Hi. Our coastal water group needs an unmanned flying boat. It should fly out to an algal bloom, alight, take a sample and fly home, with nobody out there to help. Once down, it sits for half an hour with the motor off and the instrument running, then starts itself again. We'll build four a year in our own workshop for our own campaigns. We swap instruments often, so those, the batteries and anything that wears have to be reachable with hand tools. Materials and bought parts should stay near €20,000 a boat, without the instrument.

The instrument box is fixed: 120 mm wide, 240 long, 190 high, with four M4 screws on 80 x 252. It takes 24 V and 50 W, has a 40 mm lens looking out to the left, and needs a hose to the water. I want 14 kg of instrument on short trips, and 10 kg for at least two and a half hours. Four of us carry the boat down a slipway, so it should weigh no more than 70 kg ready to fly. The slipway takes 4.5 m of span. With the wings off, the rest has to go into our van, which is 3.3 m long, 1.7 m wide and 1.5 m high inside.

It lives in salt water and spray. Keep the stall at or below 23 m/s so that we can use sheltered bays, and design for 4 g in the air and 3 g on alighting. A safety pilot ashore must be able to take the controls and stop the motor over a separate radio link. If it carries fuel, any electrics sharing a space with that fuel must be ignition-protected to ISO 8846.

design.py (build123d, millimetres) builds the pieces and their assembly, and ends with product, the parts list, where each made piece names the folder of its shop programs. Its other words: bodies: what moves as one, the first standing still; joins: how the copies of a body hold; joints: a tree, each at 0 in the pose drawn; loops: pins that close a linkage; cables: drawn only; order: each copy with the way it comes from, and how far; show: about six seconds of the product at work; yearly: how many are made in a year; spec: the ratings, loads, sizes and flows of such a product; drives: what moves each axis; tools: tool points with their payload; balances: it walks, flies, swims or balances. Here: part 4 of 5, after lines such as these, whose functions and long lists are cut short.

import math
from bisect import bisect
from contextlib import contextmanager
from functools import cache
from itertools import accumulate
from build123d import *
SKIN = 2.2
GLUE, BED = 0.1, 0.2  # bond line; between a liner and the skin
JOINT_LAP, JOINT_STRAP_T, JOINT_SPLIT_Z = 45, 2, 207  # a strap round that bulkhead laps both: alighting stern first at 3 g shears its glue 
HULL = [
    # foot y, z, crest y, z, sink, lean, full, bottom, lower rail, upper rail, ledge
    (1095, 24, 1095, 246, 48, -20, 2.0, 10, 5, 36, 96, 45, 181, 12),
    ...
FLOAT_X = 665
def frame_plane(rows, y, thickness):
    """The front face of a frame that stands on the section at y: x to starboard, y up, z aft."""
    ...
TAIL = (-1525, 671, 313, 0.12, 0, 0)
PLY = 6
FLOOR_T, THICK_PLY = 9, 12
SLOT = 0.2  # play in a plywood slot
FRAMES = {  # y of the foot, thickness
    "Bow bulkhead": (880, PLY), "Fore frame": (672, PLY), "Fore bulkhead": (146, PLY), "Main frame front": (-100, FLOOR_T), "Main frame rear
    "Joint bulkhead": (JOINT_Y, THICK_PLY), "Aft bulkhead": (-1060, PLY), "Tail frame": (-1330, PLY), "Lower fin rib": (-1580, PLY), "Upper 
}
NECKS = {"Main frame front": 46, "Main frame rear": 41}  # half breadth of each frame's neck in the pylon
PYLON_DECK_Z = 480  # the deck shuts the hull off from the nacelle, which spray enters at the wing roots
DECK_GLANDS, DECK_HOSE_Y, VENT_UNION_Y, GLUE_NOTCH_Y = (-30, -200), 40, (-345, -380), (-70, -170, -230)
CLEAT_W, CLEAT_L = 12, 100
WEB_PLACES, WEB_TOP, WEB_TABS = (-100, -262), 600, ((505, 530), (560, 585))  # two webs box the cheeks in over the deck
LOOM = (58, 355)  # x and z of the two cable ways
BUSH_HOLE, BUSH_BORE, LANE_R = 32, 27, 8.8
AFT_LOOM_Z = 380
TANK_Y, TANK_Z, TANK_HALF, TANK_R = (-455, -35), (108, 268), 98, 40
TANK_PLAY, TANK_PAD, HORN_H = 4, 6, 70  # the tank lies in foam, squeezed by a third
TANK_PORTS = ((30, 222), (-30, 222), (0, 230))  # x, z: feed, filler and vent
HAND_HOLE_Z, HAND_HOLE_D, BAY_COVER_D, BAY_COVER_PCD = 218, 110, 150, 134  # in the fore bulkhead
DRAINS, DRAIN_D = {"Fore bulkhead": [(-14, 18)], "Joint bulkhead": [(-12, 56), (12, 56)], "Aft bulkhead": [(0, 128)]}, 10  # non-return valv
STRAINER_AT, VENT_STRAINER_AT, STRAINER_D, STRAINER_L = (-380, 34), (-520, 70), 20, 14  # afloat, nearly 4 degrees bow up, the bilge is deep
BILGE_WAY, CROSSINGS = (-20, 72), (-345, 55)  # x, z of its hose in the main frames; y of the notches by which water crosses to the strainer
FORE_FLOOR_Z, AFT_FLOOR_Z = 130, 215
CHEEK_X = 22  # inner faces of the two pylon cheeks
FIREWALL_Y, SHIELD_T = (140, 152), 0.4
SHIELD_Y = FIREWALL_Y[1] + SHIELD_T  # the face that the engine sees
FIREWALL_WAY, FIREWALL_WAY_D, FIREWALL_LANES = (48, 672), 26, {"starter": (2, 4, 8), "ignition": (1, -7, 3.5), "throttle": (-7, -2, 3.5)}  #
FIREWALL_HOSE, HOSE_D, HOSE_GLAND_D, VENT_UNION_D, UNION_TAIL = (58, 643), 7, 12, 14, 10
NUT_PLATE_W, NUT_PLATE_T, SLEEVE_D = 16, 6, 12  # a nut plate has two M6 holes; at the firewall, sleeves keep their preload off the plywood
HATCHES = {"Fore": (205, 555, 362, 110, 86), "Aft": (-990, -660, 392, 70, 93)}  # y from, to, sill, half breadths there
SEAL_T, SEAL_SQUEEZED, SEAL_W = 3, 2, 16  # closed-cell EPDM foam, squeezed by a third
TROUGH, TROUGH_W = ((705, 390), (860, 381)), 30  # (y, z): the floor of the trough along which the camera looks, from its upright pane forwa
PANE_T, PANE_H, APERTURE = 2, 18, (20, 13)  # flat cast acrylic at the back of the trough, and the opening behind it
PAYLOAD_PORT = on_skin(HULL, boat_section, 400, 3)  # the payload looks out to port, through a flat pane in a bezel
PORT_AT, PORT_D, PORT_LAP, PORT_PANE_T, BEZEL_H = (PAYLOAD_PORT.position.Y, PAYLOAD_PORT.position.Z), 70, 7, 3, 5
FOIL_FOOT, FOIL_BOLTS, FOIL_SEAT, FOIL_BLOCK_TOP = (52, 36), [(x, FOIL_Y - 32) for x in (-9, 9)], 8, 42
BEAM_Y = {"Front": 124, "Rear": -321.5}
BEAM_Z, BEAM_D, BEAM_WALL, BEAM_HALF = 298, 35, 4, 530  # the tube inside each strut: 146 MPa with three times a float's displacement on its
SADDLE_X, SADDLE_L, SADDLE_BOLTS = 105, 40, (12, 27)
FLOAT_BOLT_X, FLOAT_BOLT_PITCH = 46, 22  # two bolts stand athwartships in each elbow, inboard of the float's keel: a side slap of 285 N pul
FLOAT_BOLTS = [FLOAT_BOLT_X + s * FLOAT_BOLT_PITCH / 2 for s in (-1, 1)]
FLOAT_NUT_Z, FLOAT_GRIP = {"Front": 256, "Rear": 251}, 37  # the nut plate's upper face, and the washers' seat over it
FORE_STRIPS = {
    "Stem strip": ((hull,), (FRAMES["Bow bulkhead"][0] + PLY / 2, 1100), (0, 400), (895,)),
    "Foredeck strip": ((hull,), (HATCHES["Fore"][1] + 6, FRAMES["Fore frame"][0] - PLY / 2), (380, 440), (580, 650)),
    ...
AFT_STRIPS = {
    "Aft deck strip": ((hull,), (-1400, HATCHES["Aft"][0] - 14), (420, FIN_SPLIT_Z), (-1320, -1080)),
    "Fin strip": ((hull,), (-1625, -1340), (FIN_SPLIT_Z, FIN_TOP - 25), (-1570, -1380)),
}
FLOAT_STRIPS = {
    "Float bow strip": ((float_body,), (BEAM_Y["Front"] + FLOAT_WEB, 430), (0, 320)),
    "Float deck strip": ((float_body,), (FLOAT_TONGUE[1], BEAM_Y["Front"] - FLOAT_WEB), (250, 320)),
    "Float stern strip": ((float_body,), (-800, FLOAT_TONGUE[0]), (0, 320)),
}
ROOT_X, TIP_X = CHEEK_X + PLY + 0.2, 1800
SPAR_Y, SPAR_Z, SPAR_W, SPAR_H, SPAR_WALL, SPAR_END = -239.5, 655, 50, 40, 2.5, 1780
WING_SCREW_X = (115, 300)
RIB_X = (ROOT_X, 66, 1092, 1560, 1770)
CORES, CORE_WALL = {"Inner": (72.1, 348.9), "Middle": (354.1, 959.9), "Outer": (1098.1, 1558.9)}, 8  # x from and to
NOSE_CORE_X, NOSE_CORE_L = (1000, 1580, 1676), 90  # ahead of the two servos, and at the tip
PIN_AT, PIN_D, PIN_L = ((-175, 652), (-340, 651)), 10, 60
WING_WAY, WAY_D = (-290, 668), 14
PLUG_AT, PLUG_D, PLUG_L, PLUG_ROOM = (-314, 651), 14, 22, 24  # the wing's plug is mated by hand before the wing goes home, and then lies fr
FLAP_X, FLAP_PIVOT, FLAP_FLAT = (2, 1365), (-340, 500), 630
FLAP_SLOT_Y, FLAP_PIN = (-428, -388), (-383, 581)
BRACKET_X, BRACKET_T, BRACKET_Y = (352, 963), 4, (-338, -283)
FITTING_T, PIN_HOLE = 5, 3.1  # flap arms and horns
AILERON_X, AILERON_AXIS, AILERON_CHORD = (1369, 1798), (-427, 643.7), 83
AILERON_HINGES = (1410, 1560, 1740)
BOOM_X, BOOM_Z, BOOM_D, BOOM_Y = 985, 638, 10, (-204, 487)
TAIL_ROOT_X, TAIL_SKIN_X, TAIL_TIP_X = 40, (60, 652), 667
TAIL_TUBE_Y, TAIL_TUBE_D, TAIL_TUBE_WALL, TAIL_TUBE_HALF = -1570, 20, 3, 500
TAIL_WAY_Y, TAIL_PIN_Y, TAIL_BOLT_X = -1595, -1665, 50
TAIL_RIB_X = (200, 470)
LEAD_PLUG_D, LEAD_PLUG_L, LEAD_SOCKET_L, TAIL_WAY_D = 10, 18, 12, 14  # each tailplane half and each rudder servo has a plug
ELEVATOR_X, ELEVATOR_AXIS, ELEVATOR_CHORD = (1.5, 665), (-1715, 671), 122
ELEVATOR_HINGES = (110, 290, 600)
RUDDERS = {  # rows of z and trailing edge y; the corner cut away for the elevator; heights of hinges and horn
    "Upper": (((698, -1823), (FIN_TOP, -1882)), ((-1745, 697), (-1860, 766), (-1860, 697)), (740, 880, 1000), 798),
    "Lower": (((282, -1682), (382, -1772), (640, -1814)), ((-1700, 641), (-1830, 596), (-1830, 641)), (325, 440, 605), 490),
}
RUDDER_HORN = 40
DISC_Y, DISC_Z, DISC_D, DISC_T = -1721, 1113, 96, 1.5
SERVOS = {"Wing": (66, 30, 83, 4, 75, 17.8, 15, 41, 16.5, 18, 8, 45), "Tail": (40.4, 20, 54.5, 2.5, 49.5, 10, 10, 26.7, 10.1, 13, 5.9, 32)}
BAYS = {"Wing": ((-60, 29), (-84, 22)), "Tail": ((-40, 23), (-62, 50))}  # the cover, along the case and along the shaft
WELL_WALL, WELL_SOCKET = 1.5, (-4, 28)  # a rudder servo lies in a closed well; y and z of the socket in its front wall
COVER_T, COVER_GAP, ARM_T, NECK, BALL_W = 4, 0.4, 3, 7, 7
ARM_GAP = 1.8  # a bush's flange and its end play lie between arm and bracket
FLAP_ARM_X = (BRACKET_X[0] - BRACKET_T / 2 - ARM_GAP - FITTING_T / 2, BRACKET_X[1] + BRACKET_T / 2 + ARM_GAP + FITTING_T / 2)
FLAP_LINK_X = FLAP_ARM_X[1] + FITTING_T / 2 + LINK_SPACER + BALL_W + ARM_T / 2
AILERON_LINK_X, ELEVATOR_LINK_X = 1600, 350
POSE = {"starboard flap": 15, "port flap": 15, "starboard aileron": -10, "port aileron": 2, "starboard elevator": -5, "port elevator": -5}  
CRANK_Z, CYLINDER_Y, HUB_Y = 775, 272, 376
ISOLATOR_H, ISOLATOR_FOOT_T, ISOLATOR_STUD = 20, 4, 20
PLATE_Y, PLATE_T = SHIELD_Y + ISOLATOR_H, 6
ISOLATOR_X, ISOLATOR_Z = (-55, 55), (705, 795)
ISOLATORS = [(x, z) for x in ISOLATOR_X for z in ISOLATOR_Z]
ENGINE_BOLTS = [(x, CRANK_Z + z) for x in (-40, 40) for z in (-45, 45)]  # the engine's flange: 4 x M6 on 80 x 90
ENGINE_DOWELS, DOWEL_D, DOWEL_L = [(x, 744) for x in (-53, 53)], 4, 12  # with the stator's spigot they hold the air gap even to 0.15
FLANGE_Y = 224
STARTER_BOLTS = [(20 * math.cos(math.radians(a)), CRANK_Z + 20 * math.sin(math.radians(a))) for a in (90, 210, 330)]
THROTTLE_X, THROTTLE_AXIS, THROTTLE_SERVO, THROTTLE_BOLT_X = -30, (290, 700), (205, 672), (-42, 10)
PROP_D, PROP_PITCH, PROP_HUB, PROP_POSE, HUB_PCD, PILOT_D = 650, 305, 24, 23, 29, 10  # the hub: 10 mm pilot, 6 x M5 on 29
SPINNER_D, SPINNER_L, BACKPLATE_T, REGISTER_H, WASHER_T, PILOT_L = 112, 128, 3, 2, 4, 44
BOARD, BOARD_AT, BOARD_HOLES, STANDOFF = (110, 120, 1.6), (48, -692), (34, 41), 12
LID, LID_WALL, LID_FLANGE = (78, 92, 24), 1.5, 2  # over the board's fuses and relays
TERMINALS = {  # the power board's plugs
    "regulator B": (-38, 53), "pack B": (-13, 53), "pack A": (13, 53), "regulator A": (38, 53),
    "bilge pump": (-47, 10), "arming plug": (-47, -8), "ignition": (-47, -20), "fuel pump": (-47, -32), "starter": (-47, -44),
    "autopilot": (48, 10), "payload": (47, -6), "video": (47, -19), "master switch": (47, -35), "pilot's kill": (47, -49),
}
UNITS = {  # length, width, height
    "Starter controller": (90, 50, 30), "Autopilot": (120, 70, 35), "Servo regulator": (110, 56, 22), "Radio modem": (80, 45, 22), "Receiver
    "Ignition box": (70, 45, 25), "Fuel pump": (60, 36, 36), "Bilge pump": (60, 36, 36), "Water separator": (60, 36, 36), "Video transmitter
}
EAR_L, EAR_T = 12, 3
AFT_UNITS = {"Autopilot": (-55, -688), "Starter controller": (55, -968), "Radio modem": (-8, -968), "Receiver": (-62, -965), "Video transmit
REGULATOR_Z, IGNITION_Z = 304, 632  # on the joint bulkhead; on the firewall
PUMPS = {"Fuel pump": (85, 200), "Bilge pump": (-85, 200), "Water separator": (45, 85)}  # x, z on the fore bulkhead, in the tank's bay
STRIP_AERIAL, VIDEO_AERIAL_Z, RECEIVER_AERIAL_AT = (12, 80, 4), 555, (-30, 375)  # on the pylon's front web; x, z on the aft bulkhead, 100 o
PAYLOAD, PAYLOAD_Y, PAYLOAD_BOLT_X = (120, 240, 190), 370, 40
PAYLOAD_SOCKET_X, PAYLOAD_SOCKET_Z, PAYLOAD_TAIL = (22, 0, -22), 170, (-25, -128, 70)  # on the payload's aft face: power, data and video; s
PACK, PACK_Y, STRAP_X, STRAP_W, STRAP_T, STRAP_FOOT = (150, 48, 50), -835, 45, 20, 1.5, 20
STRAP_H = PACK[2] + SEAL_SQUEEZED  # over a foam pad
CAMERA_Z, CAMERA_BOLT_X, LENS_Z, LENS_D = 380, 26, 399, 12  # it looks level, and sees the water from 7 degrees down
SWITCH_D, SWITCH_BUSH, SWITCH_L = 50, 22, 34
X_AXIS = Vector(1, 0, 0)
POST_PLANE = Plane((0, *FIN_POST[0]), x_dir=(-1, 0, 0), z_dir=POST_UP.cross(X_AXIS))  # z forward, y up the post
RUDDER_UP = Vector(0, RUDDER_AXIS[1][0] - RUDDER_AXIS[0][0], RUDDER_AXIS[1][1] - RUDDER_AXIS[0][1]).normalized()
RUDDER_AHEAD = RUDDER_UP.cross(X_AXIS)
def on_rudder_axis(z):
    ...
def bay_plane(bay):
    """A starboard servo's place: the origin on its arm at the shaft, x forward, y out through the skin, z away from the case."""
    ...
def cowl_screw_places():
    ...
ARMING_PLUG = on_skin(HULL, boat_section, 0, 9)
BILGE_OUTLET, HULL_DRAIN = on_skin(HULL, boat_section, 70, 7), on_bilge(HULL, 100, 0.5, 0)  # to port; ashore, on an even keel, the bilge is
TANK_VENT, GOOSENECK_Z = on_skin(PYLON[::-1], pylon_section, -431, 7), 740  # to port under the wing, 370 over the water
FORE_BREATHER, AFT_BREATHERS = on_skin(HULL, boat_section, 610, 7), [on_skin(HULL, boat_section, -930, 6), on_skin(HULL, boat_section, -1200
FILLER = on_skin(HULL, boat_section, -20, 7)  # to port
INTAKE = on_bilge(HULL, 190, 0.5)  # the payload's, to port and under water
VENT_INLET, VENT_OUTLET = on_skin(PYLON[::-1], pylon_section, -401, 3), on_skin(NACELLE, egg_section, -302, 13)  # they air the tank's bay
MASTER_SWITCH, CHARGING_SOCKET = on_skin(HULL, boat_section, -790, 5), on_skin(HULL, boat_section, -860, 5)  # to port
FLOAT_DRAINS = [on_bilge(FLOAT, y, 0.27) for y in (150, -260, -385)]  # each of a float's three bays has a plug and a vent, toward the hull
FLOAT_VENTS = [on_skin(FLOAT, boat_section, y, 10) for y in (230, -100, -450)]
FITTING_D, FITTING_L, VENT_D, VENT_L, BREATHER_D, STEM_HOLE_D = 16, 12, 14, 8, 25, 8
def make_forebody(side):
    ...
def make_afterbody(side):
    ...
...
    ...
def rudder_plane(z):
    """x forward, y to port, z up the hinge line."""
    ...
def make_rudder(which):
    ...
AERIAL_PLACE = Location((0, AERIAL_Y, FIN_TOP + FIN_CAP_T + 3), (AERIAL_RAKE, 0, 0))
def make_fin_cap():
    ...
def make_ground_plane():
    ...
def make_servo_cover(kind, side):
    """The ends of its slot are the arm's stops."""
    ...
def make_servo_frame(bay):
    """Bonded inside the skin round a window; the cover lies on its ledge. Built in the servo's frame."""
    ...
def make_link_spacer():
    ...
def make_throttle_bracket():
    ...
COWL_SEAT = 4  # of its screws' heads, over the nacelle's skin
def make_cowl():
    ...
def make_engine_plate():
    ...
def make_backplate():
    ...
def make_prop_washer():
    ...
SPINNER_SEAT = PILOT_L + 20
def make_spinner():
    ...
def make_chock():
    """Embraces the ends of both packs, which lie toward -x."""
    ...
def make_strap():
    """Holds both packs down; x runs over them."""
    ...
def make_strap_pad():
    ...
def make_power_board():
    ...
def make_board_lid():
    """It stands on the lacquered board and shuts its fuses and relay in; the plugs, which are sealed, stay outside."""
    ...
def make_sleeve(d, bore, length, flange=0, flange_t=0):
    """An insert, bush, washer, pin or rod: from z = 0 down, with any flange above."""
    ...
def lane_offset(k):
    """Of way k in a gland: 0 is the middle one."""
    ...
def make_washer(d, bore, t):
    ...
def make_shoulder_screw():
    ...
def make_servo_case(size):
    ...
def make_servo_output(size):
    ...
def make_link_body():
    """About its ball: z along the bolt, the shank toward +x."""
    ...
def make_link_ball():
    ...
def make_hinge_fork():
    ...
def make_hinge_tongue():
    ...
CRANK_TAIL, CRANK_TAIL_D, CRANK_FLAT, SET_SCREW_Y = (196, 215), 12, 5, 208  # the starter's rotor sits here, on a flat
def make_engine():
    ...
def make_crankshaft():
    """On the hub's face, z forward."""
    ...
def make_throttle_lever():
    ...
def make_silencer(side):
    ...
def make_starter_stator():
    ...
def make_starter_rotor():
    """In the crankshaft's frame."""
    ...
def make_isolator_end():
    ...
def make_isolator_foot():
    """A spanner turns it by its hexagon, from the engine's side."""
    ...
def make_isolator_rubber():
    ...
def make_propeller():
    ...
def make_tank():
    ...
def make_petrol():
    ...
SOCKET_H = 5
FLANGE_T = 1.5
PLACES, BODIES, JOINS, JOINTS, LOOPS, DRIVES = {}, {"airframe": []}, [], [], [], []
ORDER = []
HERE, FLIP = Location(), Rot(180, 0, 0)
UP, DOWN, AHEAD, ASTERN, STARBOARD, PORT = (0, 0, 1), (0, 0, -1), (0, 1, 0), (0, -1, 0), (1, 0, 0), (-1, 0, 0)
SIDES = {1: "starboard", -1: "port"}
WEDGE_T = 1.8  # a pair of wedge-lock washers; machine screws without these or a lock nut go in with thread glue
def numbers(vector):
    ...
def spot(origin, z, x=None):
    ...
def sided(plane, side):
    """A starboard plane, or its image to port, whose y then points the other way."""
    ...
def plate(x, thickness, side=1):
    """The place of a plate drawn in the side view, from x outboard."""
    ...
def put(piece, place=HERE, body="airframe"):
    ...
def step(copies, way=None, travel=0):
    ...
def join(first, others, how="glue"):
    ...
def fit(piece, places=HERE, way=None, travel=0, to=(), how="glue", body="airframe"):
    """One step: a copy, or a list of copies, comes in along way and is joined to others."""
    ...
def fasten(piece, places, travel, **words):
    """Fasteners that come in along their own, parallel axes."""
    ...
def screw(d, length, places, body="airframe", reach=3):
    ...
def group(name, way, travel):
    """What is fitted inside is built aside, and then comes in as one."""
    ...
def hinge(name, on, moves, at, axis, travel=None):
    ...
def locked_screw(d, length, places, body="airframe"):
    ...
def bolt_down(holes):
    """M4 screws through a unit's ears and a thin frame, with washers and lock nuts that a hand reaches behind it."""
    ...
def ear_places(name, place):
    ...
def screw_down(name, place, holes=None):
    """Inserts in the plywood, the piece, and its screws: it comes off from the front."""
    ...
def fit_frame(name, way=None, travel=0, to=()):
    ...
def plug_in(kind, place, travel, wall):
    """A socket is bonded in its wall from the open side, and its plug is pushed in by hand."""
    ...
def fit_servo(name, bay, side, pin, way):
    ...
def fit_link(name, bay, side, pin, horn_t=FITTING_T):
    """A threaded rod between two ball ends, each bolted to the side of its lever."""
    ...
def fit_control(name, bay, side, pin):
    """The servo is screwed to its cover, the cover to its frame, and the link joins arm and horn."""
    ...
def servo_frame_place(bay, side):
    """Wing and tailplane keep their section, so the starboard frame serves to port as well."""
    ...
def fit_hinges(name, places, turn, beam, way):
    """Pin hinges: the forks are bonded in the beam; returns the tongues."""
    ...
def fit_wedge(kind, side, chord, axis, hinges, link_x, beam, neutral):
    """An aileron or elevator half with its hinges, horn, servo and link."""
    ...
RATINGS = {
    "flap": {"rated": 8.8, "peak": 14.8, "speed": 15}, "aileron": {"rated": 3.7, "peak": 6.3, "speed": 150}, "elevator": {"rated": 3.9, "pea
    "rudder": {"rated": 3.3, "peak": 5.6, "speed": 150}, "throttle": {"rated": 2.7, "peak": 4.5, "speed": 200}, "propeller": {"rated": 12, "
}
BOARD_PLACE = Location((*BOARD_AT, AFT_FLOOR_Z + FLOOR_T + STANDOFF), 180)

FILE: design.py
VIDEO_AERIAL = spot((0, WEB_PLACES[0] - PLY / 2, VIDEO_AERIAL_Z), ASTERN, PORT)
RECEIVER_AERIAL = frame_plane(HULL, *FRAMES["Aft bulkhead"]).location * Pos(*RECEIVER_AERIAL_AT) * FLIP


def fit_pylon(frames):
    """Cheeks, webs and deck make a box, which drops into the slots of the main frames. Returns cheeks, doublers and deck."""
    cheeks, doublers, top = [], [], PYLON_DECK_Z + PLY
    with group("pylon", UP, 300):
        for side in SIDES:
            with group(f"{SIDES[side]} cheek", (side, 0, 0), 30):
                cheeks.append(fit("Pylon cheek", plate(CHEEK_X, PLY, side), to=frames))
                doublers.append(fit("Cheek doubler", plate(CHEEK_X - FLOOR_T, FLOOR_T, side), (-side, 0, 0), 20, cheeks[-1:]))
            if side > 0:
                webs = fit("Pylon web", [Plane.XZ.offset(-y - PLY / 2).location for y in WEB_PLACES], PORT, 30, cheeks)
        join(cheeks[1], webs)
        fit("Strip aerial", VIDEO_AERIAL, ASTERN, 10, webs[:1])
        with group("pylon deck", DOWN, 190):
            deck = fit("Pylon deck", Pos(0, 0, PYLON_DECK_Z), to=cheeks + webs + frames)
            for piece, ys in (("Cable gland", DECK_GLANDS), ("Hose gland", [DECK_HOSE_Y]), ("Vent union", VENT_UNION_Y)):
                fasten(piece, [Pos(0, y, top) for y in ys], 30, to=[deck])
        for frame, name, faces in zip(frames, NECKS, ((-1,), (-1, 1))):
            for cheek, side in zip(cheeks, SIDES):
                corners = [(side * x, FRAMES[name][0] + face * (FLOOR_T / 2 + GLUE + CLEAT_W / 2)) for x in (CHEEK_X - CLEAT_W / 2, CHEEK_X + PLY + CLEAT_W / 2) for face in faces]
                fit("Cleat", [spot((x, y, PYLON_DECK_Z), STARBOARD, DOWN) for x, y in corners], DOWN, 160, [cheek, frame])
    return cheeks, doublers, deck


def lay_skeleton():
    """Frames, keelsons, floors, cheeks and firewall, with all that is bolted to them. Returns what the skins are bonded to."""
    fit("Fuel tank")
    main = []
    for name, way, travel in zip(NECKS, (AHEAD, ASTERN), (120, 190)):
        with group(name, way, travel):
            main.append(fit_frame(name))
    with group("keelson", DOWN, 200):
        keelson = fit("Main keelson", plate(-PLY / 2, PLY), to=main)
        for y, way in ((TANK_Y[0] - TANK_PLAY, AHEAD), (TANK_Y[1] + TANK_PLAY, ASTERN)):
            fasten("Tank pad", [spot((0, y, TANK_Z[0] + HORN_H / 2), way, STARBOARD)], 10, to=[keelson])
    for side, at in ((-1, STRAINER_AT), (1, VENT_STRAINER_AT)):
        fit("Bilge strainer", spot((side * PLY / 2, *at), (-side, 0, 0)), (side, 0, 0), 30, [keelson])
    cheeks, doublers, pylon_deck = fit_pylon(main)
    fit("Centre fairing", HERE, ASTERN, 40, cheeks)
    with group("firewall", AHEAD, 40):
        firewall = fit("Firewall", FIREWALL_PLANE.location, to=cheeks)
        fit("Heat shield", FIREWALL_PLANE.offset(-SHIELD_T).location, AHEAD, 20, [firewall])
        fasten("Firewall bush", [spot((FIREWALL_WAY[0], SHIELD_Y, FIREWALL_WAY[1]), AHEAD, STARBOARD)], 15, to=[firewall])
        fasten("Hose gland", [spot((FIREWALL_HOSE[0], SHIELD_Y, FIREWALL_HOSE[1]), AHEAD)], 30, to=[firewall])
        fasten("Crush sleeve", [spot((x, FIREWALL_Y[0], z), ASTERN) for x, z in ISOLATORS], 20, to=[firewall])
        fasten("Firewall nut plate", [spot((x, FIREWALL_Y[0], sum(ISOLATOR_Z) / 2), ASTERN, UP) for x in ISOLATOR_X], 10, to=[firewall])
        for x, z in ISOLATORS:  # each is tightened, checked and changed from the front
            foot = spot((x, SHIELD_Y, z), AHEAD, UP)
            step([put("Isolator foot", foot), put("Isolator rubber", foot), put("Isolator end", foot * Pos(0, 0, ISOLATOR_H) * FLIP)], AHEAD, 30)
        screw_down("Ignition box", spot((0, SHIELD_Y, IGNITION_Z), AHEAD, UP))
        screw_down("Throttle bracket", bay_plane("throttle").location, [spot((x, SHIELD_Y, THROTTLE_SERVO[1]), AHEAD) for x in THROTTLE_BOLT_X])
        fit_servo("throttle", "throttle", 1, THROTTLE_PIN, PORT)
    fore = fit_frame("Fore bulkhead", AHEAD, 30, [keelson])
    for frame, name in ((fore, "Fore bulkhead"), (main[1], "Main frame rear")):
        aft_face, front_face = frame_faces(name)
        fit("Saddle", [spot((x, aft_face, BEAM_Z), ASTERN, STARBOARD) for x in (-SADDLE_X, SADDLE_X)], ASTERN, 30, [frame])
        screw(5, 25, [spot((x, aft_face - 6, z), ASTERN) for x, z in saddle_bolts()])
        fasten("Washer M5", [spot((x, front_face, z), AHEAD) for x, z in saddle_bolts()], 20)
        fasten("Lock nut M5", [spot((x, front_face + 1, z), AHEAD) for x, z in saddle_bolts()], 20)
    joint = fit_frame("Joint bulkhead", ASTERN, 30, [keelson])
    for name, (x, z) in PUMPS.items():
        place = spot((x, frame_faces("Fore bulkhead")[0], z), ASTERN, STARBOARD)
        fit(name, place, ASTERN, 50)
        bolt_down(ear_places(name, place))
    hand_hole = spot((0, frame_faces("Fore bulkhead")[1], HAND_HOLE_Z), AHEAD, STARBOARD)
    rim = [spot((x, frame_faces("Fore bulkhead")[1], z), AHEAD) for x, z in bay_cover_screws()]
    fasten("Wood insert", rim, 12)
    for piece in ("Tank bay seal", "Tank bay cover"):
        fit(piece, hand_hole, AHEAD, 20)
    screw(4, 12, [hole * Pos(0, 0, SEAL_SQUEEZED + EAR_T) for hole in rim])
    straps = [fit("Upper joint strap", HERE, UP, 260, [joint]), fit("Lower joint strap", HERE, DOWN, 200, [joint])]
    screw_down("Servo regulator", spot((0, frame_faces("Joint bulkhead")[0], REGULATOR_Z), ASTERN, UP))
    fore_keelson = fit("Fore keelson", plate(-PLY / 2, PLY), AHEAD, 30, [fore])
    floor, deck = fit("Fore floor", Pos(0, 0, FORE_FLOOR_Z), AHEAD, 550, [fore, fore_keelson]), FORE_FLOOR_Z + FLOOR_T
    fasten("Wood insert", [Pos(*at, deck) for at in PAYLOAD_BOLTS], 12)
    fore_frame = fit_frame("Fore frame", AHEAD, 30, [floor, fore_keelson])
    fit("Camera", HERE, AHEAD, 30)
    bolt_down([spot((x, frame_faces("Fore frame")[1], CAMERA_Z), AHEAD) for x in (-CAMERA_BOLT_X, CAMERA_BOLT_X)])
    with group("avionics", ASTERN, 30):
        aft_floor, deck = fit("Aft floor", Pos(0, 0, AFT_FLOOR_Z), to=[joint]), AFT_FLOOR_Z + FLOOR_T
        for name, at in AFT_UNITS.items():
            screw_down(name, Pos(*at, deck))
        fasten("Wood insert", [Pos(*at, deck) for at in STRAP_BOLTS], 12)
        fit("Pack chock", [Location((s * (PACK[0] + SLOT) / 2, PACK_Y, deck), 90 - 90 * s) for s in (-1, 1)], UP, 20, [aft_floor])
        for s in (-1, 1):  # in service, each is turned lengthways and lifted through the aft hatch
            fit("Battery pack", Pos(0, PACK_Y + s * PACK[1] / 2, deck), UP, 60)
        pads = fit("Strap pad", [Location((x, PACK_Y, deck + STRAP_H - SEAL_T), 90) for x in (-STRAP_X, STRAP_X)], UP, 20)
        for x, pad in zip((-STRAP_X, STRAP_X), pads):
            fit("Pack strap", Location((x, PACK_Y, deck), 90), UP, 60, [pad])
        screw(4, 10, [Pos(*at, deck + STRAP_T) for at in STRAP_BOLTS])
        fasten("Standoff", [Pos(*at, deck) for at in BOARD_BOLTS], 15)
        screw(3, 16, [Pos(*at, AFT_FLOOR_Z) * FLIP for at in BOARD_BOLTS])
        fit("Power board", BOARD_PLACE, UP, 30)
        fit("Board lid", BOARD_PLACE * Pos(0, 0, BOARD[2]), UP, 40)
        screw(3, 8, [Pos(*at, deck + STANDOFF + BOARD[2] + LID_FLANGE) for at in BOARD_BOLTS], reach=30)
    with group("bottom", DOWN, 100):
        liner = fit("Bottom liner", to=[*main, fore, fore_frame, keelson, fore_keelson])
        block = fit("Foil block", HERE, UP, 40, [liner])
        fasten("Insert M6", [Pos(*at, FOIL_BLOCK_TOP) for at in FOIL_BOLTS], 20, to=[block], how="press")  # heat-set
    return [*main, fore, *straps, fore_frame, firewall, floor, pylon_deck, liner], [*straps, aft_floor], cheeks + doublers


def fit_in_skin(piece, place, side, shell, shift=HERE):
    fasten(piece, [shift * sided(Plane(place), side).location * Pos(0, 0, GLUE / 2)], 25, to=[shell])


def well_socket(which):
    return bay_plane(which).location * spot((BAYS["Tail"][0][1] - 1.2, *WELL_SOCKET), PORT)


def close_hull(fore_frames, aft_frames):
    """The starboard shells, with their seam strips, go on first and take the loose frames; the port shells close the hull."""
    with group("starboard forebody", STARBOARD, 250):
        fore = [fit("Forebody starboard", to=fore_frames)]
        strips = [fit(name, HERE, PORT, 40, fore) for name in FORE_STRIPS]
    inside = [fit_frame("Bow bulkhead", PORT, 250, fore), fit("Fore coaming", HERE, PORT, 300, fore), *strips]
    fore.append(fit("Forebody port", HERE, PORT, 250, fore_frames + inside + fore))
    ORDER.append({"put": [put("Crash foam")], "in_place": "poured"})
    join("Crash foam-1", inside[:1])
    with group("starboard afterbody", STARBOARD, 250):
        aft = [fit("Afterbody starboard", to=aft_frames)]
        strips = [fit(name, HERE, PORT, 40, aft) for name in AFT_STRIPS]
    for which in RUDDERS:
        with group(f"{which} well", PORT, 60):
            well = fit(f"{which} servo frame", bay_plane(which).location, to=aft)
            plug_in("Lead", well_socket(which), 15, well)
    with group("tail frames", PORT, 260):
        inside = [fit("Keel liner", to=aft)]
        inside += [fit_frame(name, UP, 60, aft + inside[:1]) for name in ("Aft bulkhead", "Tail frame")]
        fasten("Strip aerial", [RECEIVER_AERIAL], 10, to=inside[1:2])
    inside += [fit_frame(name, PORT, 260, aft) for name in ("Lower fin rib", "Upper fin rib")]
    inside += [fit(name, place, PORT, 220, aft) for name, place in (("Aft coaming", HERE), ("Fin post", POST_PLANE.location), ("Fin block", HERE), ("Fin cap", HERE))]
    fasten("Aerial base", [AERIAL_PLACE], 25, to=inside[-1:])
    with group("port afterbody", PORT, 250):
        aft.append(fit("Afterbody port", to=aft_frames + inside + strips + aft))
        switch = sided(Plane(MASTER_SWITCH), -1)
        fit("Master switch", switch.location, -switch.z_dir, 20, aft[1:])
    fairing = fit("Window fairing", HERE, (0, 0.3, 1), 40, fore)
    fit("Window", spot((0, TROUGH[0][0], TROUGH[0][1] + PANE_H / 2), AHEAD, STARBOARD), UP, 30, [fairing])
    bezel = fit("Payload bezel", HERE, PORT, 20, fore[1:])
    fasten("Payload window", [sided(Plane(PAYLOAD_PORT), -1).location * Pos(0, 0, BEZEL_H - PORT_PANE_T)], 10, to=[bezel])
    fit("Bow foil", HERE, DOWN, 40, fore)
    seats = [Pos(*at, FOIL_SEAT) * FLIP for at in FOIL_BOLTS]
    fasten("Washer M6", seats, 15)
    screw(6, 35, [seat * Pos(0, 0, 1.6) for seat in seats])  # bedded in sealant
    fittings = [("Arming plug", ARMING_PLUG, 1), ("Bay vent", VENT_INLET, 1), ("Bay vent", VENT_OUTLET, 1), ("Bay vent", TANK_VENT, -1), ("Breather", FORE_BREATHER, -1)]
    fittings += [("Bilge outlet", BILGE_OUTLET, -1), ("Drain plug", HULL_DRAIN, -1), ("Filler", FILLER, -1), ("Sampling intake", INTAKE, -1)]
    for piece, place, side in fittings:
        fit_in_skin(piece, place, side, fore[side < 0])
    for piece, place in (("Charging socket", CHARGING_SOCKET), *(("Breather", place) for place in AFT_BREATHERS)):
        fit_in_skin(piece, place, -1, aft[1])
    return fore, aft, *inside[-3:]


def fit_nut_plate(which, side, frame):
    """It is potted in its slot, so that no water passes the bolts."""
    fit("Float nut plate", Pos(side * (FLOAT_X - FLOAT_BOLT_X), BEAM_Y[which], FLOAT_NUT_Z[which] - NUT_PLATE_T), AHEAD, 30, [frame])


def fit_floats(shells):
    beams = {}
    for k, (which, y) in enumerate(BEAM_Y.items()):
        beams[which] = fit("Cross-beam", Pos(0, y, BEAM_Z), STARBOARD, 750, [*shells, f"Saddle-{2 * k + 1}", f"Saddle-{2 * k + 2}"])
    for side, shell in zip(SIDES, shells):
        out = (side, 0, 0)
        for which, beam in beams.items():
            strut = fit(f"{which} strut {SIDES[side]}", HERE, out, 420, [beam, shell])
            fit(f"{which} elbow {SIDES[side]}", HERE, out, 80, [beam, strut])
        middle, inboard, word = Pos(side * FLOAT_X, 0, 0), (-side, 0, 0), SIDES[side]
        with group(f"{word} float", DOWN, 80):
            outer = fit(f"Float outer half {word}", middle)
            strips = [fit(name, middle, inboard, 40, [outer]) for name in FLOAT_STRIPS]
            with group(f"{word} float frames", inboard, 120):
                liner = fit("Float liner", middle, to=[outer])
                frames = [fit("Front float frame", middle, UP, 60, [outer, liner])]
                fit_nut_plate("Front", side, frames[0])
            with group(f"{word} rear float frame", inboard, 120):
                frames.append(fit("Rear float frame", middle, to=[outer]))
                fit_nut_plate("Rear", side, frames[1])
            inner = fit(f"Float inner half {word}", middle, inboard, 120, [outer, liner, *frames, *strips])
            for piece, places in (("Drain plug", FLOAT_DRAINS), ("Float vent", FLOAT_VENTS)):
                for place in places:
                    fit_in_skin(piece, place, -side, inner, middle)
        seats = [middle * Pos(-side * x, y, FLOAT_NUT_Z[which] + FLOAT_GRIP) for which, y in BEAM_Y.items() for x in FLOAT_BOLTS]
        fasten("Wide washer M6", seats, 40)
        fasten("Float screw", [seat * Pos(0, 0, 1.6) for seat in seats], 50)  # bedded in sealant


# ---------------------------------------------------------------- the tail
def fit_tail(shells, post, block, cap):
    for which, (_, _, hinges, horn) in RUDDERS.items():
        name = f"{which.lower()} rudder"
        tongues = fit_hinges(name, [rudder_plane(z).location for z in hinges], 0, post, -RUDDER_AHEAD)
        fit(f"{which} rudder", HERE, -RUDDER_AHEAD, 70, tongues, body=name)
        hinge(name, "airframe", name, on_rudder_axis(horn), RUDDER_UP, "rudder")
        fit_control(name, which, 1, rudder_plane(horn).from_local_coords((-1, -RUDDER_HORN, 0)))
    fit("Skeg", HERE, (0, -1, -1), 60, [post])
    tube = fit("Tail tube", Pos(0, TAIL_TUBE_Y, TAIL[1]), STARBOARD, 560, [block])
    for side, shell in zip(SIDES, shells):
        out, word = (side, 0, 0), SIDES[side]
        over = HERE if side > 0 else Location((0, 0, 2 * TAIL[1]), (0, 180, 0))
        fairing = fit(f"Tail fairing {word}", HERE, out, 520, [shell, tube])
        fit("Tail pin", spot((side * 20, TAIL_PIN_Y, TAIL[1]), out), out, 30, [fairing])
        plug_in("Lead", spot((side * TAIL_ROOT_X, TAIL_WAY_Y, TAIL[1]), out), 15, fairing)
        with group(f"{word} tailplane", out, 480):
            lower = fit(f"Lower tail skin {word}")
            inside = [fit("Tail beam", over, UP, 40, [lower]), *fit("Tail rib", [plate(x, PLY, side) for x in TAIL_RIB_X], UP, 40, [lower])]
            inside += [fit(piece, over, UP, 40, [lower]) for piece in ("Tail root", "Tail tip")]
            fit("Tail servo frame", servo_frame_place("elevator", side), UP, 40, [lower])
            fit("Upper tail skin", Pos((side - 1) / 2 * sum(TAIL_SKIN_X), 0, 0), UP, 40, [lower, *inside])
            fit_wedge("elevator", side, ELEVATOR_CHORD, ELEVATOR_AXIS, ELEVATOR_HINGES, ELEVATOR_LINK_X, inside[0], -wedge_droop(ELEVATOR_CHORD))
        bolt = Pos(side * TAIL_BOLT_X, TAIL_TUBE_Y, TAIL[1])
        screw(4, 30, [bolt * Pos(0, 0, TAIL_BOLT_SEAT)])
        fasten("Lock nut M4", [bolt * FLIP * Pos(0, 0, TAIL_BOLT_SEAT)], 15)
    ground = fit("Ground plane", Pos(0, DISC_Y, DISC_Z), UP, 10, [cap])
    fit("Satellite aerial", Pos(0, DISC_Y, DISC_Z + DISC_T), UP, 20, [cap, ground])
    fasten("Rod aerial", [AERIAL_PLACE], 20)


# ---------------------------------------------------------------- the wing
def fit_flap(side):
    name = f"{SIDES[side]} flap"
    frame = Pos(0, *FLAP_PIVOT) * Rot(POSE[name], 0, 0) * Pos(0, -FLAP_PIVOT[0], -FLAP_PIVOT[1])
    pivots = [spot((side * (x + s * BRACKET_T / 2), *FLAP_PIVOT), (side * s, 0, 0)) for x, s in zip(BRACKET_X, (-1, 1))]  # on each bracket's face toward its arm
    with group(name, (0, -1, -0.5), 120):
        flap = fit(f"Flap {SIDES[side]}", frame, body=name)
        arms = fit("Flap arm", [frame * plate(x - FITTING_T / 2, FITTING_T, side) for x in FLAP_ARM_X], -frame.z_axis.direction, 40, [flap], body=name)
        for arm, pivot in zip(arms, pivots):
            fasten("Flap bush", [pivot * Pos(0, 0, ARM_GAP) * FLIP], 10, to=[arm], how="press", body=name)
    for pivot in pivots:
        fasten("Shoulder screw", [pivot], 20)
        for under in (0, 2):  # jammed against each other
            fasten("Thin nut M4", [pivot * FLIP * Pos(0, 0, BRACKET_T + under)], 10)
    hinge(name, "airframe", name, pivots[0].position, STARBOARD, "flap")
    fit_control(name, "flap", side, (frame * Pos(FLAP_LINK_X, *FLAP_PIN)).position)


def fit_wing(side, cheek):
    out, word = (side, 0, 0), SIDES[side]
    shift = Pos((side - 1) / 2 * (ROOT_X + TIP_X), 0, 0)
    plug_in("Wing", spot((side * (CHEEK_X + PLY), *PLUG_AT), out), 80, cheek)
    with group(f"{word} wing", out, 380):
        spar = fit("Spar", Location((side * ROOT_X, SPAR_Y, SPAR_Z), 0 if side > 0 else 180))
        ribs = []
        for x in sorted(RIB_X + BRACKET_X):
            ribs.append(fit("Wing rib" if x in RIB_X else "Flap bracket", plate(x, PLY, side) if x in RIB_X else plate(x - BRACKET_T / 2, BRACKET_T, side), out, round(SPAR_END + 20 - x), [spar]))
            if BRACKET_X[0] <= x < AILERON_LINK_X:
                fasten("Bracket bush", [spot((side * (x - BRACKET_T / 2 * (x in BRACKET_X)), *WING_WAY), (-side, 0, 0))], 10, to=ribs[-1:])
        fit("Wing pin", [spot((side * 14, *at), out) for at in PIN_AT], (-side, 0, 0), 70, ribs[:2])
        cores = [fit(f"{which} core", Pos((side - 1) / 2 * sum(span), 0, 0), UP, 70, [spar]) for which, span in CORES.items()]
        web = fit("Rear web", shift, ASTERN, 20, ribs + cores)
        cores += fit("Nose core", [Pos(x if side > 0 else -x - NOSE_CORE_L, 0, 0) for x in NOSE_CORE_X], UP, 70, [spar])
        lower = fit(f"Lower wing skin {word}", HERE, (0, -0.1, -1), 180, [web, *ribs, *cores])
        fit("Wing servo frame", [servo_frame_place(bay, side) for bay in ("flap", "aileron")], UP, 70, [lower])
        beam = fit(f"Aileron beam {word}", HERE, ASTERN, 20, [lower])
        if side > 0:
            socket = fit("Boom socket", HERE, UP, 70, [lower])
        upper = fit("Upper wing skin", shift, UP, 60, [lower, web, beam, *ribs, *cores])
        fit(f"Wing tip {word}", HERE, out, 30, [lower, upper])
        if side > 0:
            fit("Air-data boom", Pos(BOOM_X, 0, BOOM_Z), AHEAD, 100, [socket])
        fit_wedge("aileron", side, AILERON_CHORD, AILERON_AXIS, AILERON_HINGES, AILERON_LINK_X, beam, 0)
        fit_flap(side)
    screw(6, 10, [Pos(side * x, SPAR_Y, SPAR_Z - SPAR_H / 2) * FLIP for x in WING_SCREW_X], reach=60)


# ---------------------------------------------------------------- the engine
THROTTLE_PLACE = spot((THROTTLE_X, *THROTTLE_AXIS), PORT, (0, THROTTLE_AXIS[1] - THROTTLE_SERVO[1], THROTTLE_SERVO[0] - THROTTLE_AXIS[0]))
THROTTLE_PIN = (THROTTLE_PLACE * Pos(SERVOS["Tail"][-1], 0, 0)).position
HUB = spot((0, HUB_Y, CRANK_Z), AHEAD, Vector(UP).rotate(Axis.Y, PROP_POSE))


def fit_engine():
    with group("engine plate", AHEAD, 40):
        mount = fit("Engine plate", Plane.XZ.offset(-PLATE_Y - PLATE_T).location)
        for pin, (x, z) in zip(("Engine dowel", "Engine diamond pin"), ENGINE_DOWELS):
            fasten(pin, [spot((x, PLATE_Y, z), AHEAD, STARBOARD)], 15, to=[mount], how="press")
        starter = [put("Starter stator"), put("Starter rotor", HUB, "propeller")]
        step(starter, AHEAD, 20)
        screw(4, 12, [spot((x, PLATE_Y, z), ASTERN) for x, z in STARTER_BOLTS])
    locked_screw(6, 14, [spot((x, PLATE_Y + PLATE_T, z), AHEAD) for x, z in ISOLATORS])
    engine = [put("Engine"), put("Crankshaft", HUB, "propeller"), put("Throttle lever", THROTTLE_PLACE, "throttle"), put("Silencer starboard"), put("Silencer port")]
    step(engine, AHEAD, 200)
    fasten("Set screw", [HUB * spot((CRANK_FLAT + 6, 0, SET_SCREW_Y - HUB_Y), STARBOARD)], 10, body="propeller")
    locked_screw(6, 55, [spot((x, FLANGE_Y, z), AHEAD) for x, z in ENGINE_BOLTS])
    hinge("throttle", "airframe", "throttle", THROTTLE_PLACE.position, STARBOARD, "throttle")
    fit_link("throttle", "throttle", 1, THROTTLE_PIN, ARM_T)
    fit("Cowl", HERE, AHEAD, 320)
    for place in cowl_screw_places():
        for side in SIDES:
            fasten("Tapping screw 3.5x22", [sided(Plane(place), side).location * Pos(0, 0, COWL_SEAT)], 90)
    z = BACKPLATE_T + REGISTER_H
    for piece, height in (("Backplate", 0), ("Propeller", z + PROP_HUB / 2), ("Propeller washer", z + PROP_HUB)):
        fit(piece, HUB * Pos(0, 0, height), AHEAD, 60, body="propeller")
    locked_screw(5, 45, [HUB * Pos(0, 0, z + PROP_HUB + WASHER_T) * at for at in PolarLocations(HUB_PCD / 2, 6)], "propeller")
    fit("Spinner", HUB, AHEAD, 60, body="propeller")
    screw(5, 30, [HUB * Pos(0, 0, SPINNER_SEAT)], "propeller", 70)
    hinge("propeller", "airframe", "propeller", HUB.position, AHEAD)
    DRIVES.append({"joint": "propeller", "by": engine[:2], **RATINGS["propeller"]})


def load_and_close():
    deck = FORE_FLOOR_Z + FLOOR_T
    fit("Payload", Pos(0, PAYLOAD_Y, deck), UP, 300)
    screw(4, 12, [Pos(*at, deck + EAR_T) for at in PAYLOAD_BOLTS], reach=400)
    for which, (_, _, sill, _, _) in HATCHES.items():
        fasten("Insert M4", [Pos(*at, coaming_z(which) + SEAL_SQUEEZED) for at in hatch_screws(which)], 20, to=[f"{which} coaming-1"], how="press")  # heat-set
        fit(f"{which} seal", Pos(0, 0, coaming_z(which)), UP, 90)
        fit(f"{which} hatch", HERE, UP, 90)
        fasten("Hatch screw", [Pos(*at, sill + HATCH_SEAT) for at in hatch_screws(which)], 70)


def lay_out():
    fore_frames, aft_frames, cheeks = lay_skeleton()
    fore, aft, post, block, cap = close_hull(fore_frames, aft_frames)
    fit_floats(fore)
    fit_tail(aft, post, block, cap)
    fit("Wing joiner", Pos(0, SPAR_Y, SPAR_Z), STARBOARD, 500, cheeks)
    for side, cheek in zip(SIDES, cheeks):
        fit_wing(side, cheek)
    load_and_close()
    fit_engine()
    ORDER.append({"put": [put("Petrol")], "in_place": "poured"})


lay_out()


# ---------------------------------------------------------------- the loom and hoses
def cable(d, *corners, finish="black rubber"):
    """A cable along straight runs between corners, bent round each as widely as the runs allow."""
    p = [Vector(corner) for corner in corners]
    ways = [(b - a).normalized() for a, b in zip(p, p[1:])]
    halves = [0, *(math.tan(math.radians(u.get_angle(v)) / 2) + 1e-6 for u, v in zip(ways, ways[1:])), 0]
    room = [(b - a).length / (s + t) for a, b, s, t in zip(p, p[1:], halves, halves[1:])]
    through = [(p[0], ways[0])]
    for k in range(1, len(ways)):
        reach = halves[k] * min(room[k - 1], room[k], 8 * d)
        through += [(p[k] - ways[k - 1] * reach, ways[k - 1]), (p[k] + ways[k] * reach, ways[k])]
    through.append((p[-1], ways[-1]))
    through = [b for a, b in zip([None, *through], through) if a is None or (b[0] - a[0]).length > 0.3]
    return {"d": d, "finish": finish, "through": [["airframe", numbers(at), numbers(way)] for at, way in through]}


def lane(side, k, *ys):
    """Points along one of the seven lanes that lie side by side in the glands and bushes of a cable way."""
    off = lane_offset(k)
    return [(side * (LOOM[0] + off.X), y, LOOM[1] + off.Y) for y in ys]


def socket(unit, along, rise):
    """A socket on top of a unit in the aft bay, and a point over it."""
    x, y = AFT_UNITS[unit]
    z = AFT_FLOOR_Z + FLOOR_T + UNITS[unit][2] + SOCKET_H
    return [(x, y + along, z), (x, y + along, rise)]


def terminal(name, rise):
    x, y, z = (BOARD_PLACE * Pos(*TERMINALS[name], BOARD[2])).position
    return [(x, y, z), (x, y, rise)]


def pack_top(k, x, rise):
    y = PACK_Y + (1 - 2 * k) * PACK[1] / 2
    return [(x, y, AFT_FLOOR_Z + FLOOR_T + PACK[2]), (x, y, rise)]


def wall_socket(unit, x, wall, z, run):
    """A socket of a unit that stands on the face y = wall, and a point run (forward if positive) from it."""
    y = wall + math.copysign(UNITS[unit][2] + SOCKET_H, run)
    return [(x, y, z), (x, y + run, z)]


def on_regulator(x, run=29):
    return wall_socket("Servo regulator", x, frame_faces("Joint bulkhead")[0], REGULATOR_Z, -run)


def on_pump(name, up, run=40):
    return wall_socket(name, PUMPS[name][0], frame_faces("Fore bulkhead")[0], PUMPS[name][1] + up, -run)


def on_ignition(x, run):
    return wall_socket("Ignition box", x, SHIELD_Y, IGNITION_Z, run)


def on_switch(along, up, x):
    """A terminal behind the master switch, and a point inboard of it."""
    at = sided(Plane(MASTER_SWITCH), -1).from_local_coords((along, -up, -SKIN - 2 - SWITCH_L))
    return [at, (x, at.Y, at.Z)]


def on_payload(k):
    x, y, z = PAYLOAD_SOCKET_X[k], PAYLOAD_Y - PAYLOAD[1] / 2 - SOCKET_H, FORE_FLOOR_Z + FLOOR_T + PAYLOAD_SOCKET_Z
    return [(x, y - 25, z), (x, y, z)]


def through_deck(gland, k, low, high):
    off = lane_offset(k)
    return [(off.X, DECK_GLANDS[gland] + off.Y, z) for z in (low, high)]

def up_pylon(name, k, low, high, end):
    """Through the deck, up between the cheeks, out by the starboard one's opening, and forward through the firewall."""
    x, z = FIREWALL_WAY[0] + FIREWALL_LANES[name][0], FIREWALL_WAY[1] + FIREWALL_LANES[name][1]
    return [*through_deck(0, k, low, high), (x, 45, high + 6), (x, 110, z), (x, end, z)]


def past_packs(k, *ys):
    """Along the port side, over the master switch and clear of the way out for the packs."""
    return [(-58 - 6 * (k % 4), y, 343 + 8 * (k // 4)) for y in ys]


def to_tail(k, rib_y, *more):
    """Through the aft bulkhead's gland, the tail frame and the lower fin rib."""
    off, plane = lane_offset(k), frame_plane(HULL, *FRAMES["Aft bulkhead"])
    gland = [plane.from_local_coords((off.X, AFT_LOOM_Z + off.Y, aft)) for aft in (-30, 40)]
    rib = frame_plane(HULL, *FRAMES["Lower fin rib"]).offset(PLY / 2)
    slot = rib.origin + rib.y_dir * ((rib_y - rib.origin.Y) / rib.y_dir.Y)
    return [*gland, (off.X, -1250, 370 + off.Y), slot + rib.z_dir * -25 - X_AXIS * 5, slot + rib.z_dir * 12 - X_AXIS * 5, *more]


def tail_lead(k, way, *more):
    return cable(3.5, *on_regulator(-4 - 6 * k, 45), (-20 - 8 * k, -725, 358), *past_packs(4 + k, -790, -930), *to_tail(way, *more))


def on_servo(bay, side, lead=45):
    """Up to the lead's outlet on the servo's top."""
    place = sided(bay_plane(bay), side)
    return [place.from_local_coords((-22, -side * 5, z)) for z in (lead, -NECK)]


def from_wing_plug(side, dz):
    """A fold in the inner core lets the plug come 200 out of the root rib."""
    y, z = PLUG_AT[0], PLUG_AT[1] + dz
    turns = ((CHEEK_X + PLY + FLANGE_T + PLUG_L, y), (85, y), (130, y - 28), (290, y - 28), (290, y - 2), (170, y - 2), (170, y + 24), (300, y + 24))
    return [(side * x, y, z) for x, y in turns]


def wing_way(side, dy, dz, *xs):
    return [(side * x, WING_WAY[0] + dy, WING_WAY[1] + dz) for x in xs]


def side_leads(side):
    """To each wing and tailplane half as far as its socket, and on from its plug."""
    y, z = PLUG_AT
    tail_plug, way = TAIL_ROOT_X + FLANGE_T + LEAD_PLUG_L, TAIL_WAY_Y
    fold = [(side * x, y, TAIL[1]) for x, y in ((tail_plug, way), (185, way), (185, way - 24), (90, way - 24), (90, way - 49))]
    return [
        cable(6, *on_regulator(16 if side > 0 else -36), *lane(side, 3, -662, -265), (side * 34, -205, 405), *through_deck(1, 3 + 3 * (side > 0), 440, 615), (side * LANE_R, -275, 615), (side * (CHEEK_X - 4), y, 615), (side * (CHEEK_X - 4), y, z - PLUG_D / 2)),
        cable(3.5, *from_wing_plug(side, -4.5), *wing_way(side, -3, -2, 335, 860), *on_servo("flap", side, 70)),
        cable(3.5, *from_wing_plug(side, 0), *wing_way(side, 3, -2, 335, RIB_X[-2] + 12), *on_servo("aileron", side, 12)),
        tail_lead(2 + (side > 0), 3 + (side > 0), -1415 - 10 * (side > 0), (-8 + 4 * side, -1540, 585), (4 * side, way + 6, 635), (4 * side, way, TAIL[1]), (side * (TAIL_ROOT_X - LEAD_SOCKET_L), way, TAIL[1])),
        cable(3.5, *fold, *on_servo("elevator", side, 30)),
    ]


def to_well(which, run):
    return [(well_socket(which) * Pos(0, 0, -LEAD_SOCKET_L - z)).position for z in (run, 0)]


def in_well(which):
    """A turn of slack lets the servo come out on its cover, and a finger reach its plug."""
    plane, (y, z) = bay_plane(which), WELL_SOCKET
    turn = [plane.from_local_coords(at) for at in ((-35, y - 4, z + 4), (-35, y - 4, 6), (-10, y + 4, 6), (-10, y + 8, z + 6), (-34, y + 8, z + 6))]
    return cable(3.5, (well_socket(which) * Pos(0, 0, FLANGE_T + LEAD_PLUG_L)).position, *turn, on_servo(which, 1)[1])


def spark_lead(side):
    """Behind the engine plate, away from the silencer."""
    ways = ((8, 206, 618), (55, 195, 616), (80, 163, 660), (80, 163, 765), (130, 220, CRANK_Z), (130, CYLINDER_Y - 9, CRANK_Z))
    return cable(5, on_ignition(side * 8, 1)[0], *((side * x, y, z) for x, y, z in ways), finish="red rubber")


def hose(*corners, d=HOSE_D):
    return cable(d, *corners, finish="#d9c23a plastic")


def on_aerial(place, run):
    """Up to the tail at a strip aerial's foot."""
    return [(place * Pos(0, STRIP_AERIAL[1] / 2 - 8, STRIP_AERIAL[2] + z)).position for z in (run, 0)]


def on_tank(k, run):
    x, z = TANK_PORTS[k]
    return [(x, TANK_Y[1] + 16 + y, z) for y in (0, run)]


def on_union(y, run):
    """On the pylon's deck: the upper tail if run is positive, and else the lower one."""
    z = PYLON_DECK_Z + PLY + (UNION_TAIL if run > 0 else -THICK_PLY - UNION_TAIL)
    return [(0, y, z), (0, y, z + run)]


def through_firewall(*ys):
    return [(FIREWALL_HOSE[0], y, FIREWALL_HOSE[1]) for y in ys]


def from_strainer():
    """Up, and forward under the tank through both main frames."""
    x, (y, z) = -(PLY + STRAINER_L) / 2, STRAINER_AT
    return [(x, y, z + STRAINER_D / 2), (x, y, BILGE_WAY[1]), *((BILGE_WAY[0], y, BILGE_WAY[1]) for y in (-335, -50))]


def on_drain(name, k, *afts):
    return [frame_plane(HULL, *FRAMES[name]).from_local_coords((*DRAINS[name][k], FRAMES[name][1] + aft)) for aft in afts]


def behind_fitting(place, side, run, aside=0.0):
    return [sided(Plane(place), side).from_local_coords((aside, 0, GLUE / 2 - depth)) for depth in (FITTING_L, FITTING_L + run)]


def from_vent(place, toward):
    ball = (place * Pos(0, 0, GLUE / 2 - VENT_L)).position
    return [ball + (Vector(toward) - ball).normalized() * (VENT_D / 2 - 0.5), toward]


if __name__ == "__main__":
    def copies(name, shape):
        return [place * shape for place in PLACES[name]]

    assembly = Compound(children=[
        *copies("Forebody starboard", make_forebody(1)),  # Forebody starboard
        *copies("Forebody port", make_forebody(-1)),  # Forebody port
        *copies("Afterbody starboard", make_afterbody(1)),  # Afterbody starboard
        *copies("Afterbody port", make_afterbody(-1)),  # Afterbody port
        *copies("Bottom liner", make_liner("Bottom")),  # Bottom liner
        *copies("Keel liner", make_liner("Keel")),  # Keel liner
        *copies("Upper joint strap", make_joint_strap((JOINT_SPLIT_Z + GLUE, 500), 330)),  # Upper joint strap
        *copies("Lower joint strap", make_joint_strap((0, JOINT_SPLIT_Z), 70)),  # Lower joint strap
        *copies("Stem strip", make_seam_strip(*FORE_STRIPS["Stem strip"])),  # Stem strip
        *copies("Foredeck strip", make_seam_strip(*FORE_STRIPS["Foredeck strip"])),  # Foredeck strip
        *copies("Pylon foot strip", make_seam_strip(*FORE_STRIPS["Pylon foot strip"])),  # Pylon foot strip
        *copies("Pylon neck strip", make_seam_strip(*FORE_STRIPS["Pylon neck strip"])),  # Pylon neck strip
        *copies("Front nacelle strip", make_seam_strip(*FORE_STRIPS["Front nacelle strip"])),  # Front nacelle strip
        *copies("Rear nacelle strip", make_seam_strip(*FORE_STRIPS["Rear nacelle strip"])),  # Rear nacelle strip
        *copies("Pylon tail strip", make_seam_strip(*FORE_STRIPS["Pylon tail strip"])),  # Pylon tail strip
        *copies("Pylon heel strip", make_seam_strip(*FORE_STRIPS["Pylon heel strip"])),  # Pylon heel strip
        *copies("Aft deck strip", make_seam_strip(*AFT_STRIPS["Aft deck strip"])),  # Aft deck strip
        *copies("Fin strip", make_seam_strip(*AFT_STRIPS["Fin strip"])),  # Fin strip
        *copies("Bow bulkhead", make_frame("Bow bulkhead")),  # Bow bulkhead
        *copies("Fore frame", make_frame("Fore frame")),  # Fore frame
        *copies("Fore bulkhead", make_frame("Fore bulkhead")),  # Fore bulkhead
        *copies("Main frame front", make_frame("Main frame front")),  # Main frame front
        *copies("Main frame rear", make_frame("Main frame rear")),  # Main frame rear
        *copies("Joint bulkhead", make_frame("Joint bulkhead")),  # Joint bulkhead
        *copies("Aft bulkhead", make_frame("Aft bulkhead")),  # Aft bulkhead
        *copies("Tail frame", make_frame("Tail frame")),  # Tail frame
        *copies("Lower fin rib", make_frame("Lower fin rib")),  # Lower fin rib
        *copies("Upper fin rib", make_frame("Upper fin rib")),  # Upper fin rib
        *copies("Main keelson", make_main_keelson()),  # Main keelson
        *copies("Fore keelson", make_fore_keelson()),  # Fore keelson
        *copies("Fore floor", make_fore_floor()),  # Fore floor
        *copies("Aft floor", make_aft_floor()),  # Aft floor
        *copies("Pylon cheek", make_cheek()),  # Pylon cheek
        *copies("Cheek doubler", make_doubler()),  # Cheek doubler
        *copies("Pylon web", make_pylon_web()),  # Pylon web
        *copies("Pylon deck", make_pylon_deck()),  # Pylon deck
        *copies("Cleat", make_cleat()),  # Cleat
        *copies("Tank ring", make_tank_ring()),  # Tank ring
        *copies("Tank pad", make_tank_pad()),  # Tank pad
        *copies("Tank bay cover", make_bay_cover()),  # Tank bay cover
        *copies("Tank bay seal", make_bay_seal()),  # Tank bay seal
        *copies("Firewall", make_firewall()),  # Firewall
        *copies("Firewall nut plate", make_nut_plate(ISOLATOR_Z[1] - ISOLATOR_Z[0])),  # Firewall nut plate
        *copies("Fin post", make_fin_post()),  # Fin post
        *copies("Pack chock", make_chock()),  # Pack chock
        *copies("Saddle", make_saddle()),  # Saddle
        *copies("Fore coaming", make_coaming("Fore")),  # Fore coaming
        *copies("Fore hatch", make_hatch("Fore")),  # Fore hatch
        *copies("Fore seal", make_seal("Fore")),  # Fore seal
        *copies("Aft coaming", make_coaming("Aft")),  # Aft coaming
        *copies("Aft hatch", make_hatch("Aft")),  # Aft hatch
        *copies("Aft seal", make_seal("Aft")),  # Aft seal
        *copies("Window fairing", make_window_fairing()),  # Window fairing
        *copies("Window", make_window()),  # Window
        *copies("Payload bezel", make_payload_bezel()),  # Payload bezel
        *copies("Payload window", make_payload_window()),  # Payload window
        *copies("Bow foil", make_bow_foil()),  # Bow foil
        *copies("Foil block", make_foil_block()),  # Foil block
        *copies("Skeg", make_skeg()),  # Skeg
        *copies("Float outer half starboard", make_float_half(1, False)),  # Float outer half starboard
        *copies("Float inner half starboard", make_float_half(-1, True)),  # Float inner half starboard
        *copies("Float outer half port", make_float_half(-1, False)),  # Float outer half port
        *copies("Float inner half port", make_float_half(1, True)),  # Float inner half port
        *copies("Float liner", make_float_liner()),  # Float liner
        *copies("Float bow strip", make_seam_strip(*FLOAT_STRIPS["Float bow strip"])),  # Float bow strip
        *copies("Float deck strip", make_seam_strip(*FLOAT_STRIPS["Float deck strip"])),  # Float deck strip
        *copies("Float stern strip", make_seam_strip(*FLOAT_STRIPS["Float stern strip"])),  # Float stern strip
        *copies("Float nut plate", make_nut_plate(FLOAT_BOLT_PITCH)),  # Float nut plate
        *copies("Cross-beam", make_cross_beam()),  # Cross-beam
        *copies("Front float frame", make_float_frame("Front")),  # Front float frame
        *copies("Front strut starboard", make_strut("Front", 1)),  # Front strut starboard
        *copies("Front strut port", make_strut("Front", -1)),  # Front strut port
        *copies("Front elbow starboard", make_elbow("Front", 1)),  # Front elbow starboard
        *copies("Front elbow port", make_elbow("Front", -1)),  # Front elbow port
        *copies("Rear float frame", make_float_frame("Rear")),  # Rear float frame
        *copies("Rear strut starboard", make_strut("Rear", 1)),  # Rear strut starboard
        *copies("Rear strut port", make_strut("Rear", -1)),  # Rear strut port
        *copies("Rear elbow starboard", make_elbow("Rear", 1)),  # Rear elbow starboard
        *copies("Rear elbow port", make_elbow("Rear", -1)),  # Rear elbow port
        *copies("Upper wing skin", make_upper_skin()),  # Upper wing skin
        *copies("Lower wing skin starboard", make_lower_skin(1)),  # Lower wing skin starboard
        *copies("Lower wing skin port", make_lower_skin(-1)),  # Lower wing skin port
        *copies("Spar", make_spar()),  # Spar
        *copies("Wing joiner", make_joiner()),  # Wing joiner
        *copies("Wing rib", make_wing_rib()),  # Wing rib
        *copies("Inner core", make_core(CORES["Inner"])),  # Inner core
        *copies("Middle core", make_core(CORES["Middle"])),  # Middle core
        *copies("Outer core", make_core(CORES["Outer"])),  # Outer core
        *copies("Nose core", make_core((0, NOSE_CORE_L), True)),  # Nose core
        *copies("Flap bracket", make_flap_bracket()),  # Flap bracket
        *copies("Rear web", make_rear_web()),  # Rear web
        *copies("Aileron beam starboard", make_aileron_beam(1)),  # Aileron beam starboard
        *copies("Aileron beam port", make_aileron_beam(-1)),  # Aileron beam port
        *copies("Wing tip starboard", make_wing_tip(1)),  # Wing tip starboard
        *copies("Wing tip port", make_wing_tip(-1)),  # Wing tip port
        *copies("Centre fairing", make_centre_fairing()),  # Centre fairing
        *copies("Boom socket", make_boom_socket()),  # Boom socket
        *copies("Flap starboard", make_flap(1)),  # Flap starboard
        *copies("Flap port", make_flap(-1)),  # Flap port
        *copies("Aileron starboard", make_aileron(1)),  # Aileron starboard
        *copies("Aileron port", make_aileron(-1)),  # Aileron port
        *copies("Elevator starboard", make_elevator(1)),  # Elevator starboard
        *copies("Elevator port", make_elevator(-1)),  # Elevator port
        *copies("Flap arm", make_flap_arm()),  # Flap arm
        *copies("Aileron horn", make_horn("aileron", AILERON_CHORD)),  # Aileron horn
        *copies("Elevator horn", make_horn("elevator", ELEVATOR_CHORD)),  # Elevator horn
        *copies("Upper tail skin", make_tail_skin()),  # Upper tail skin
        *copies("Lower tail skin starboard", make_tail_skin(1)),  # Lower tail skin starboard
        *copies("Lower tail skin port", make_tail_skin(-1)),  # Lower tail skin port
        *copies("Tail rib", make_tail_rib()),  # Tail rib
        *copies("Tail beam", make_tail_beam()),  # Tail beam
        *copies("Tail tube", make_tail_tube()),  # Tail tube
        *copies("Tail root", make_tail_root()),  # Tail root
        *copies("Tail tip", make_tail_tip()),  # Tail tip
        *copies("Tail fairing starboard", make_tail_fairing(1)),  # Tail fairing starboard
        *copies("Tail fairing port", make_tail_fairing(-1)),  # Tail fairing port
        *copies("Fin block", make_fin_block()),  # Fin block
        *copies("Fin cap", make_fin_cap()),  # Fin cap
        *copies("Ground plane", make_ground_plane()),  # Ground plane
        *copies("Upper rudder", make_rudder("Upper")),  # Upper rudder
        *copies("Upper servo frame", make_servo_frame("Upper")),  # Upper servo frame
        *copies("Lower rudder", make_rudder("Lower")),  # Lower rudder
        *copies("Lower servo frame", make_servo_frame("Lower")),  # Lower servo frame
        *copies("Wing servo cover starboard", make_servo_cover("Wing", 1)),  # Wing servo cover starboard
        *copies("Wing servo cover port", make_servo_cover("Wing", -1)),  # Wing servo cover port
        *copies("Aileron servo cover starboard", make_servo_cover("Aileron", 1)),  # Aileron servo cover starboard
        *copies("Aileron servo cover port", make_servo_cover("Aileron", -1)),  # Aileron servo cover port
        *copies("Wing servo frame", make_servo_frame("flap")),  # Wing servo frame
        *copies("Tail servo cover starboard", make_servo_cover("Tail", 1)),  # Tail servo cover starboard
        *copies("Tail servo cover port", make_servo_cover("Tail", -1)),  # Tail servo cover port
        *copies("Tail servo frame", make_servo_frame("elevator")),  # Tail servo frame
        *copies("Heat shield", make_heat_shield()),  # Heat shield
        *copies("Link spacer", make_link_spacer()),  # Link spacer
        *copies("Strap pad", make_strap_pad()),  # Strap pad
        *copies("Throttle bracket", make_throttle_bracket()),  # Throttle bracket
        *copies("Cowl", make_cowl()),  # Cowl
        *copies("Engine plate", make_engine_plate()),  # Engine plate
        *copies("Backplate", make_backplate()),  # Backplate
        *copies("Propeller washer", make_prop_washer()),  # Propeller washer
        *copies("Spinner", make_spinner()),  # Spinner
        *copies("Pack strap", make_strap()),  # Pack strap
        *copies("Power board", make_power_board()),  # Power board
        *copies("Board lid", make_board_lid()),  # Board lid
        *copies("Engine", make_engine()),  # Engine
        *copies("Crankshaft", make_crankshaft()),  # Crankshaft
        *copies("Throttle lever", make_throttle_lever()),  # Throttle lever
        *copies("Silencer starboard", make_silencer(1)),  # Silencer starboard
        *copies("Silencer port", make_silencer(-1)),  # Silencer port
        *copies("Starter stator", make_starter_stator()),  # Starter stator
        *copies("Starter rotor", make_starter_rotor()),  # Starter rotor
        *copies("Isolator end", make_isolator_end()),  # Isolator end
        *copies("Isolator foot", make_isolator_foot()),  # Isolator foot
        *copies("Isolator rubber", make_isolator_rubber()),  # Isolator rubber
        *copies("Propeller", make_propeller()),  # Propeller
        *copies("Crash foam", make_crash_foam()),  # Crash foam
        *copies("Fuel tank", make_tank()),  # Fuel tank
        *copies("Petrol", make_petrol()),  # Petrol
        *copies("Wing servo", make_servo_case("Wing")),  # Wing servo
        *copies("Wing servo arm", make_servo_output("Wing")),  # Wing servo arm
        *copies("Tail servo", make_servo_case("Tail")),  # Tail servo
        *copies("Tail servo arm", make_servo_output("Tail")),  # Tail servo arm
        *copies("Rod end", make_link_body()),  # Rod end
        *copies("Rod end ball", make_link_ball()),  # Rod end ball
        *copies("Hinge fork", make_hinge_fork()),  # Hinge fork
        *copies("Hinge tongue", make_hinge_tongue()),  # Hinge tongue
        *copies("Flap bush", make_sleeve(7.04, 5.03, 4, 11, 1)),  # Flap bush
        *copies("Shoulder screw", make_shoulder_screw()),  # Shoulder screw
        *copies("Wood insert", make_sleeve(8, 4, 8)),  # Wood insert
        *copies("Wedge washer M6", make_washer(10.8, 6.5, WEDGE_T)),  # Wedge washer M6
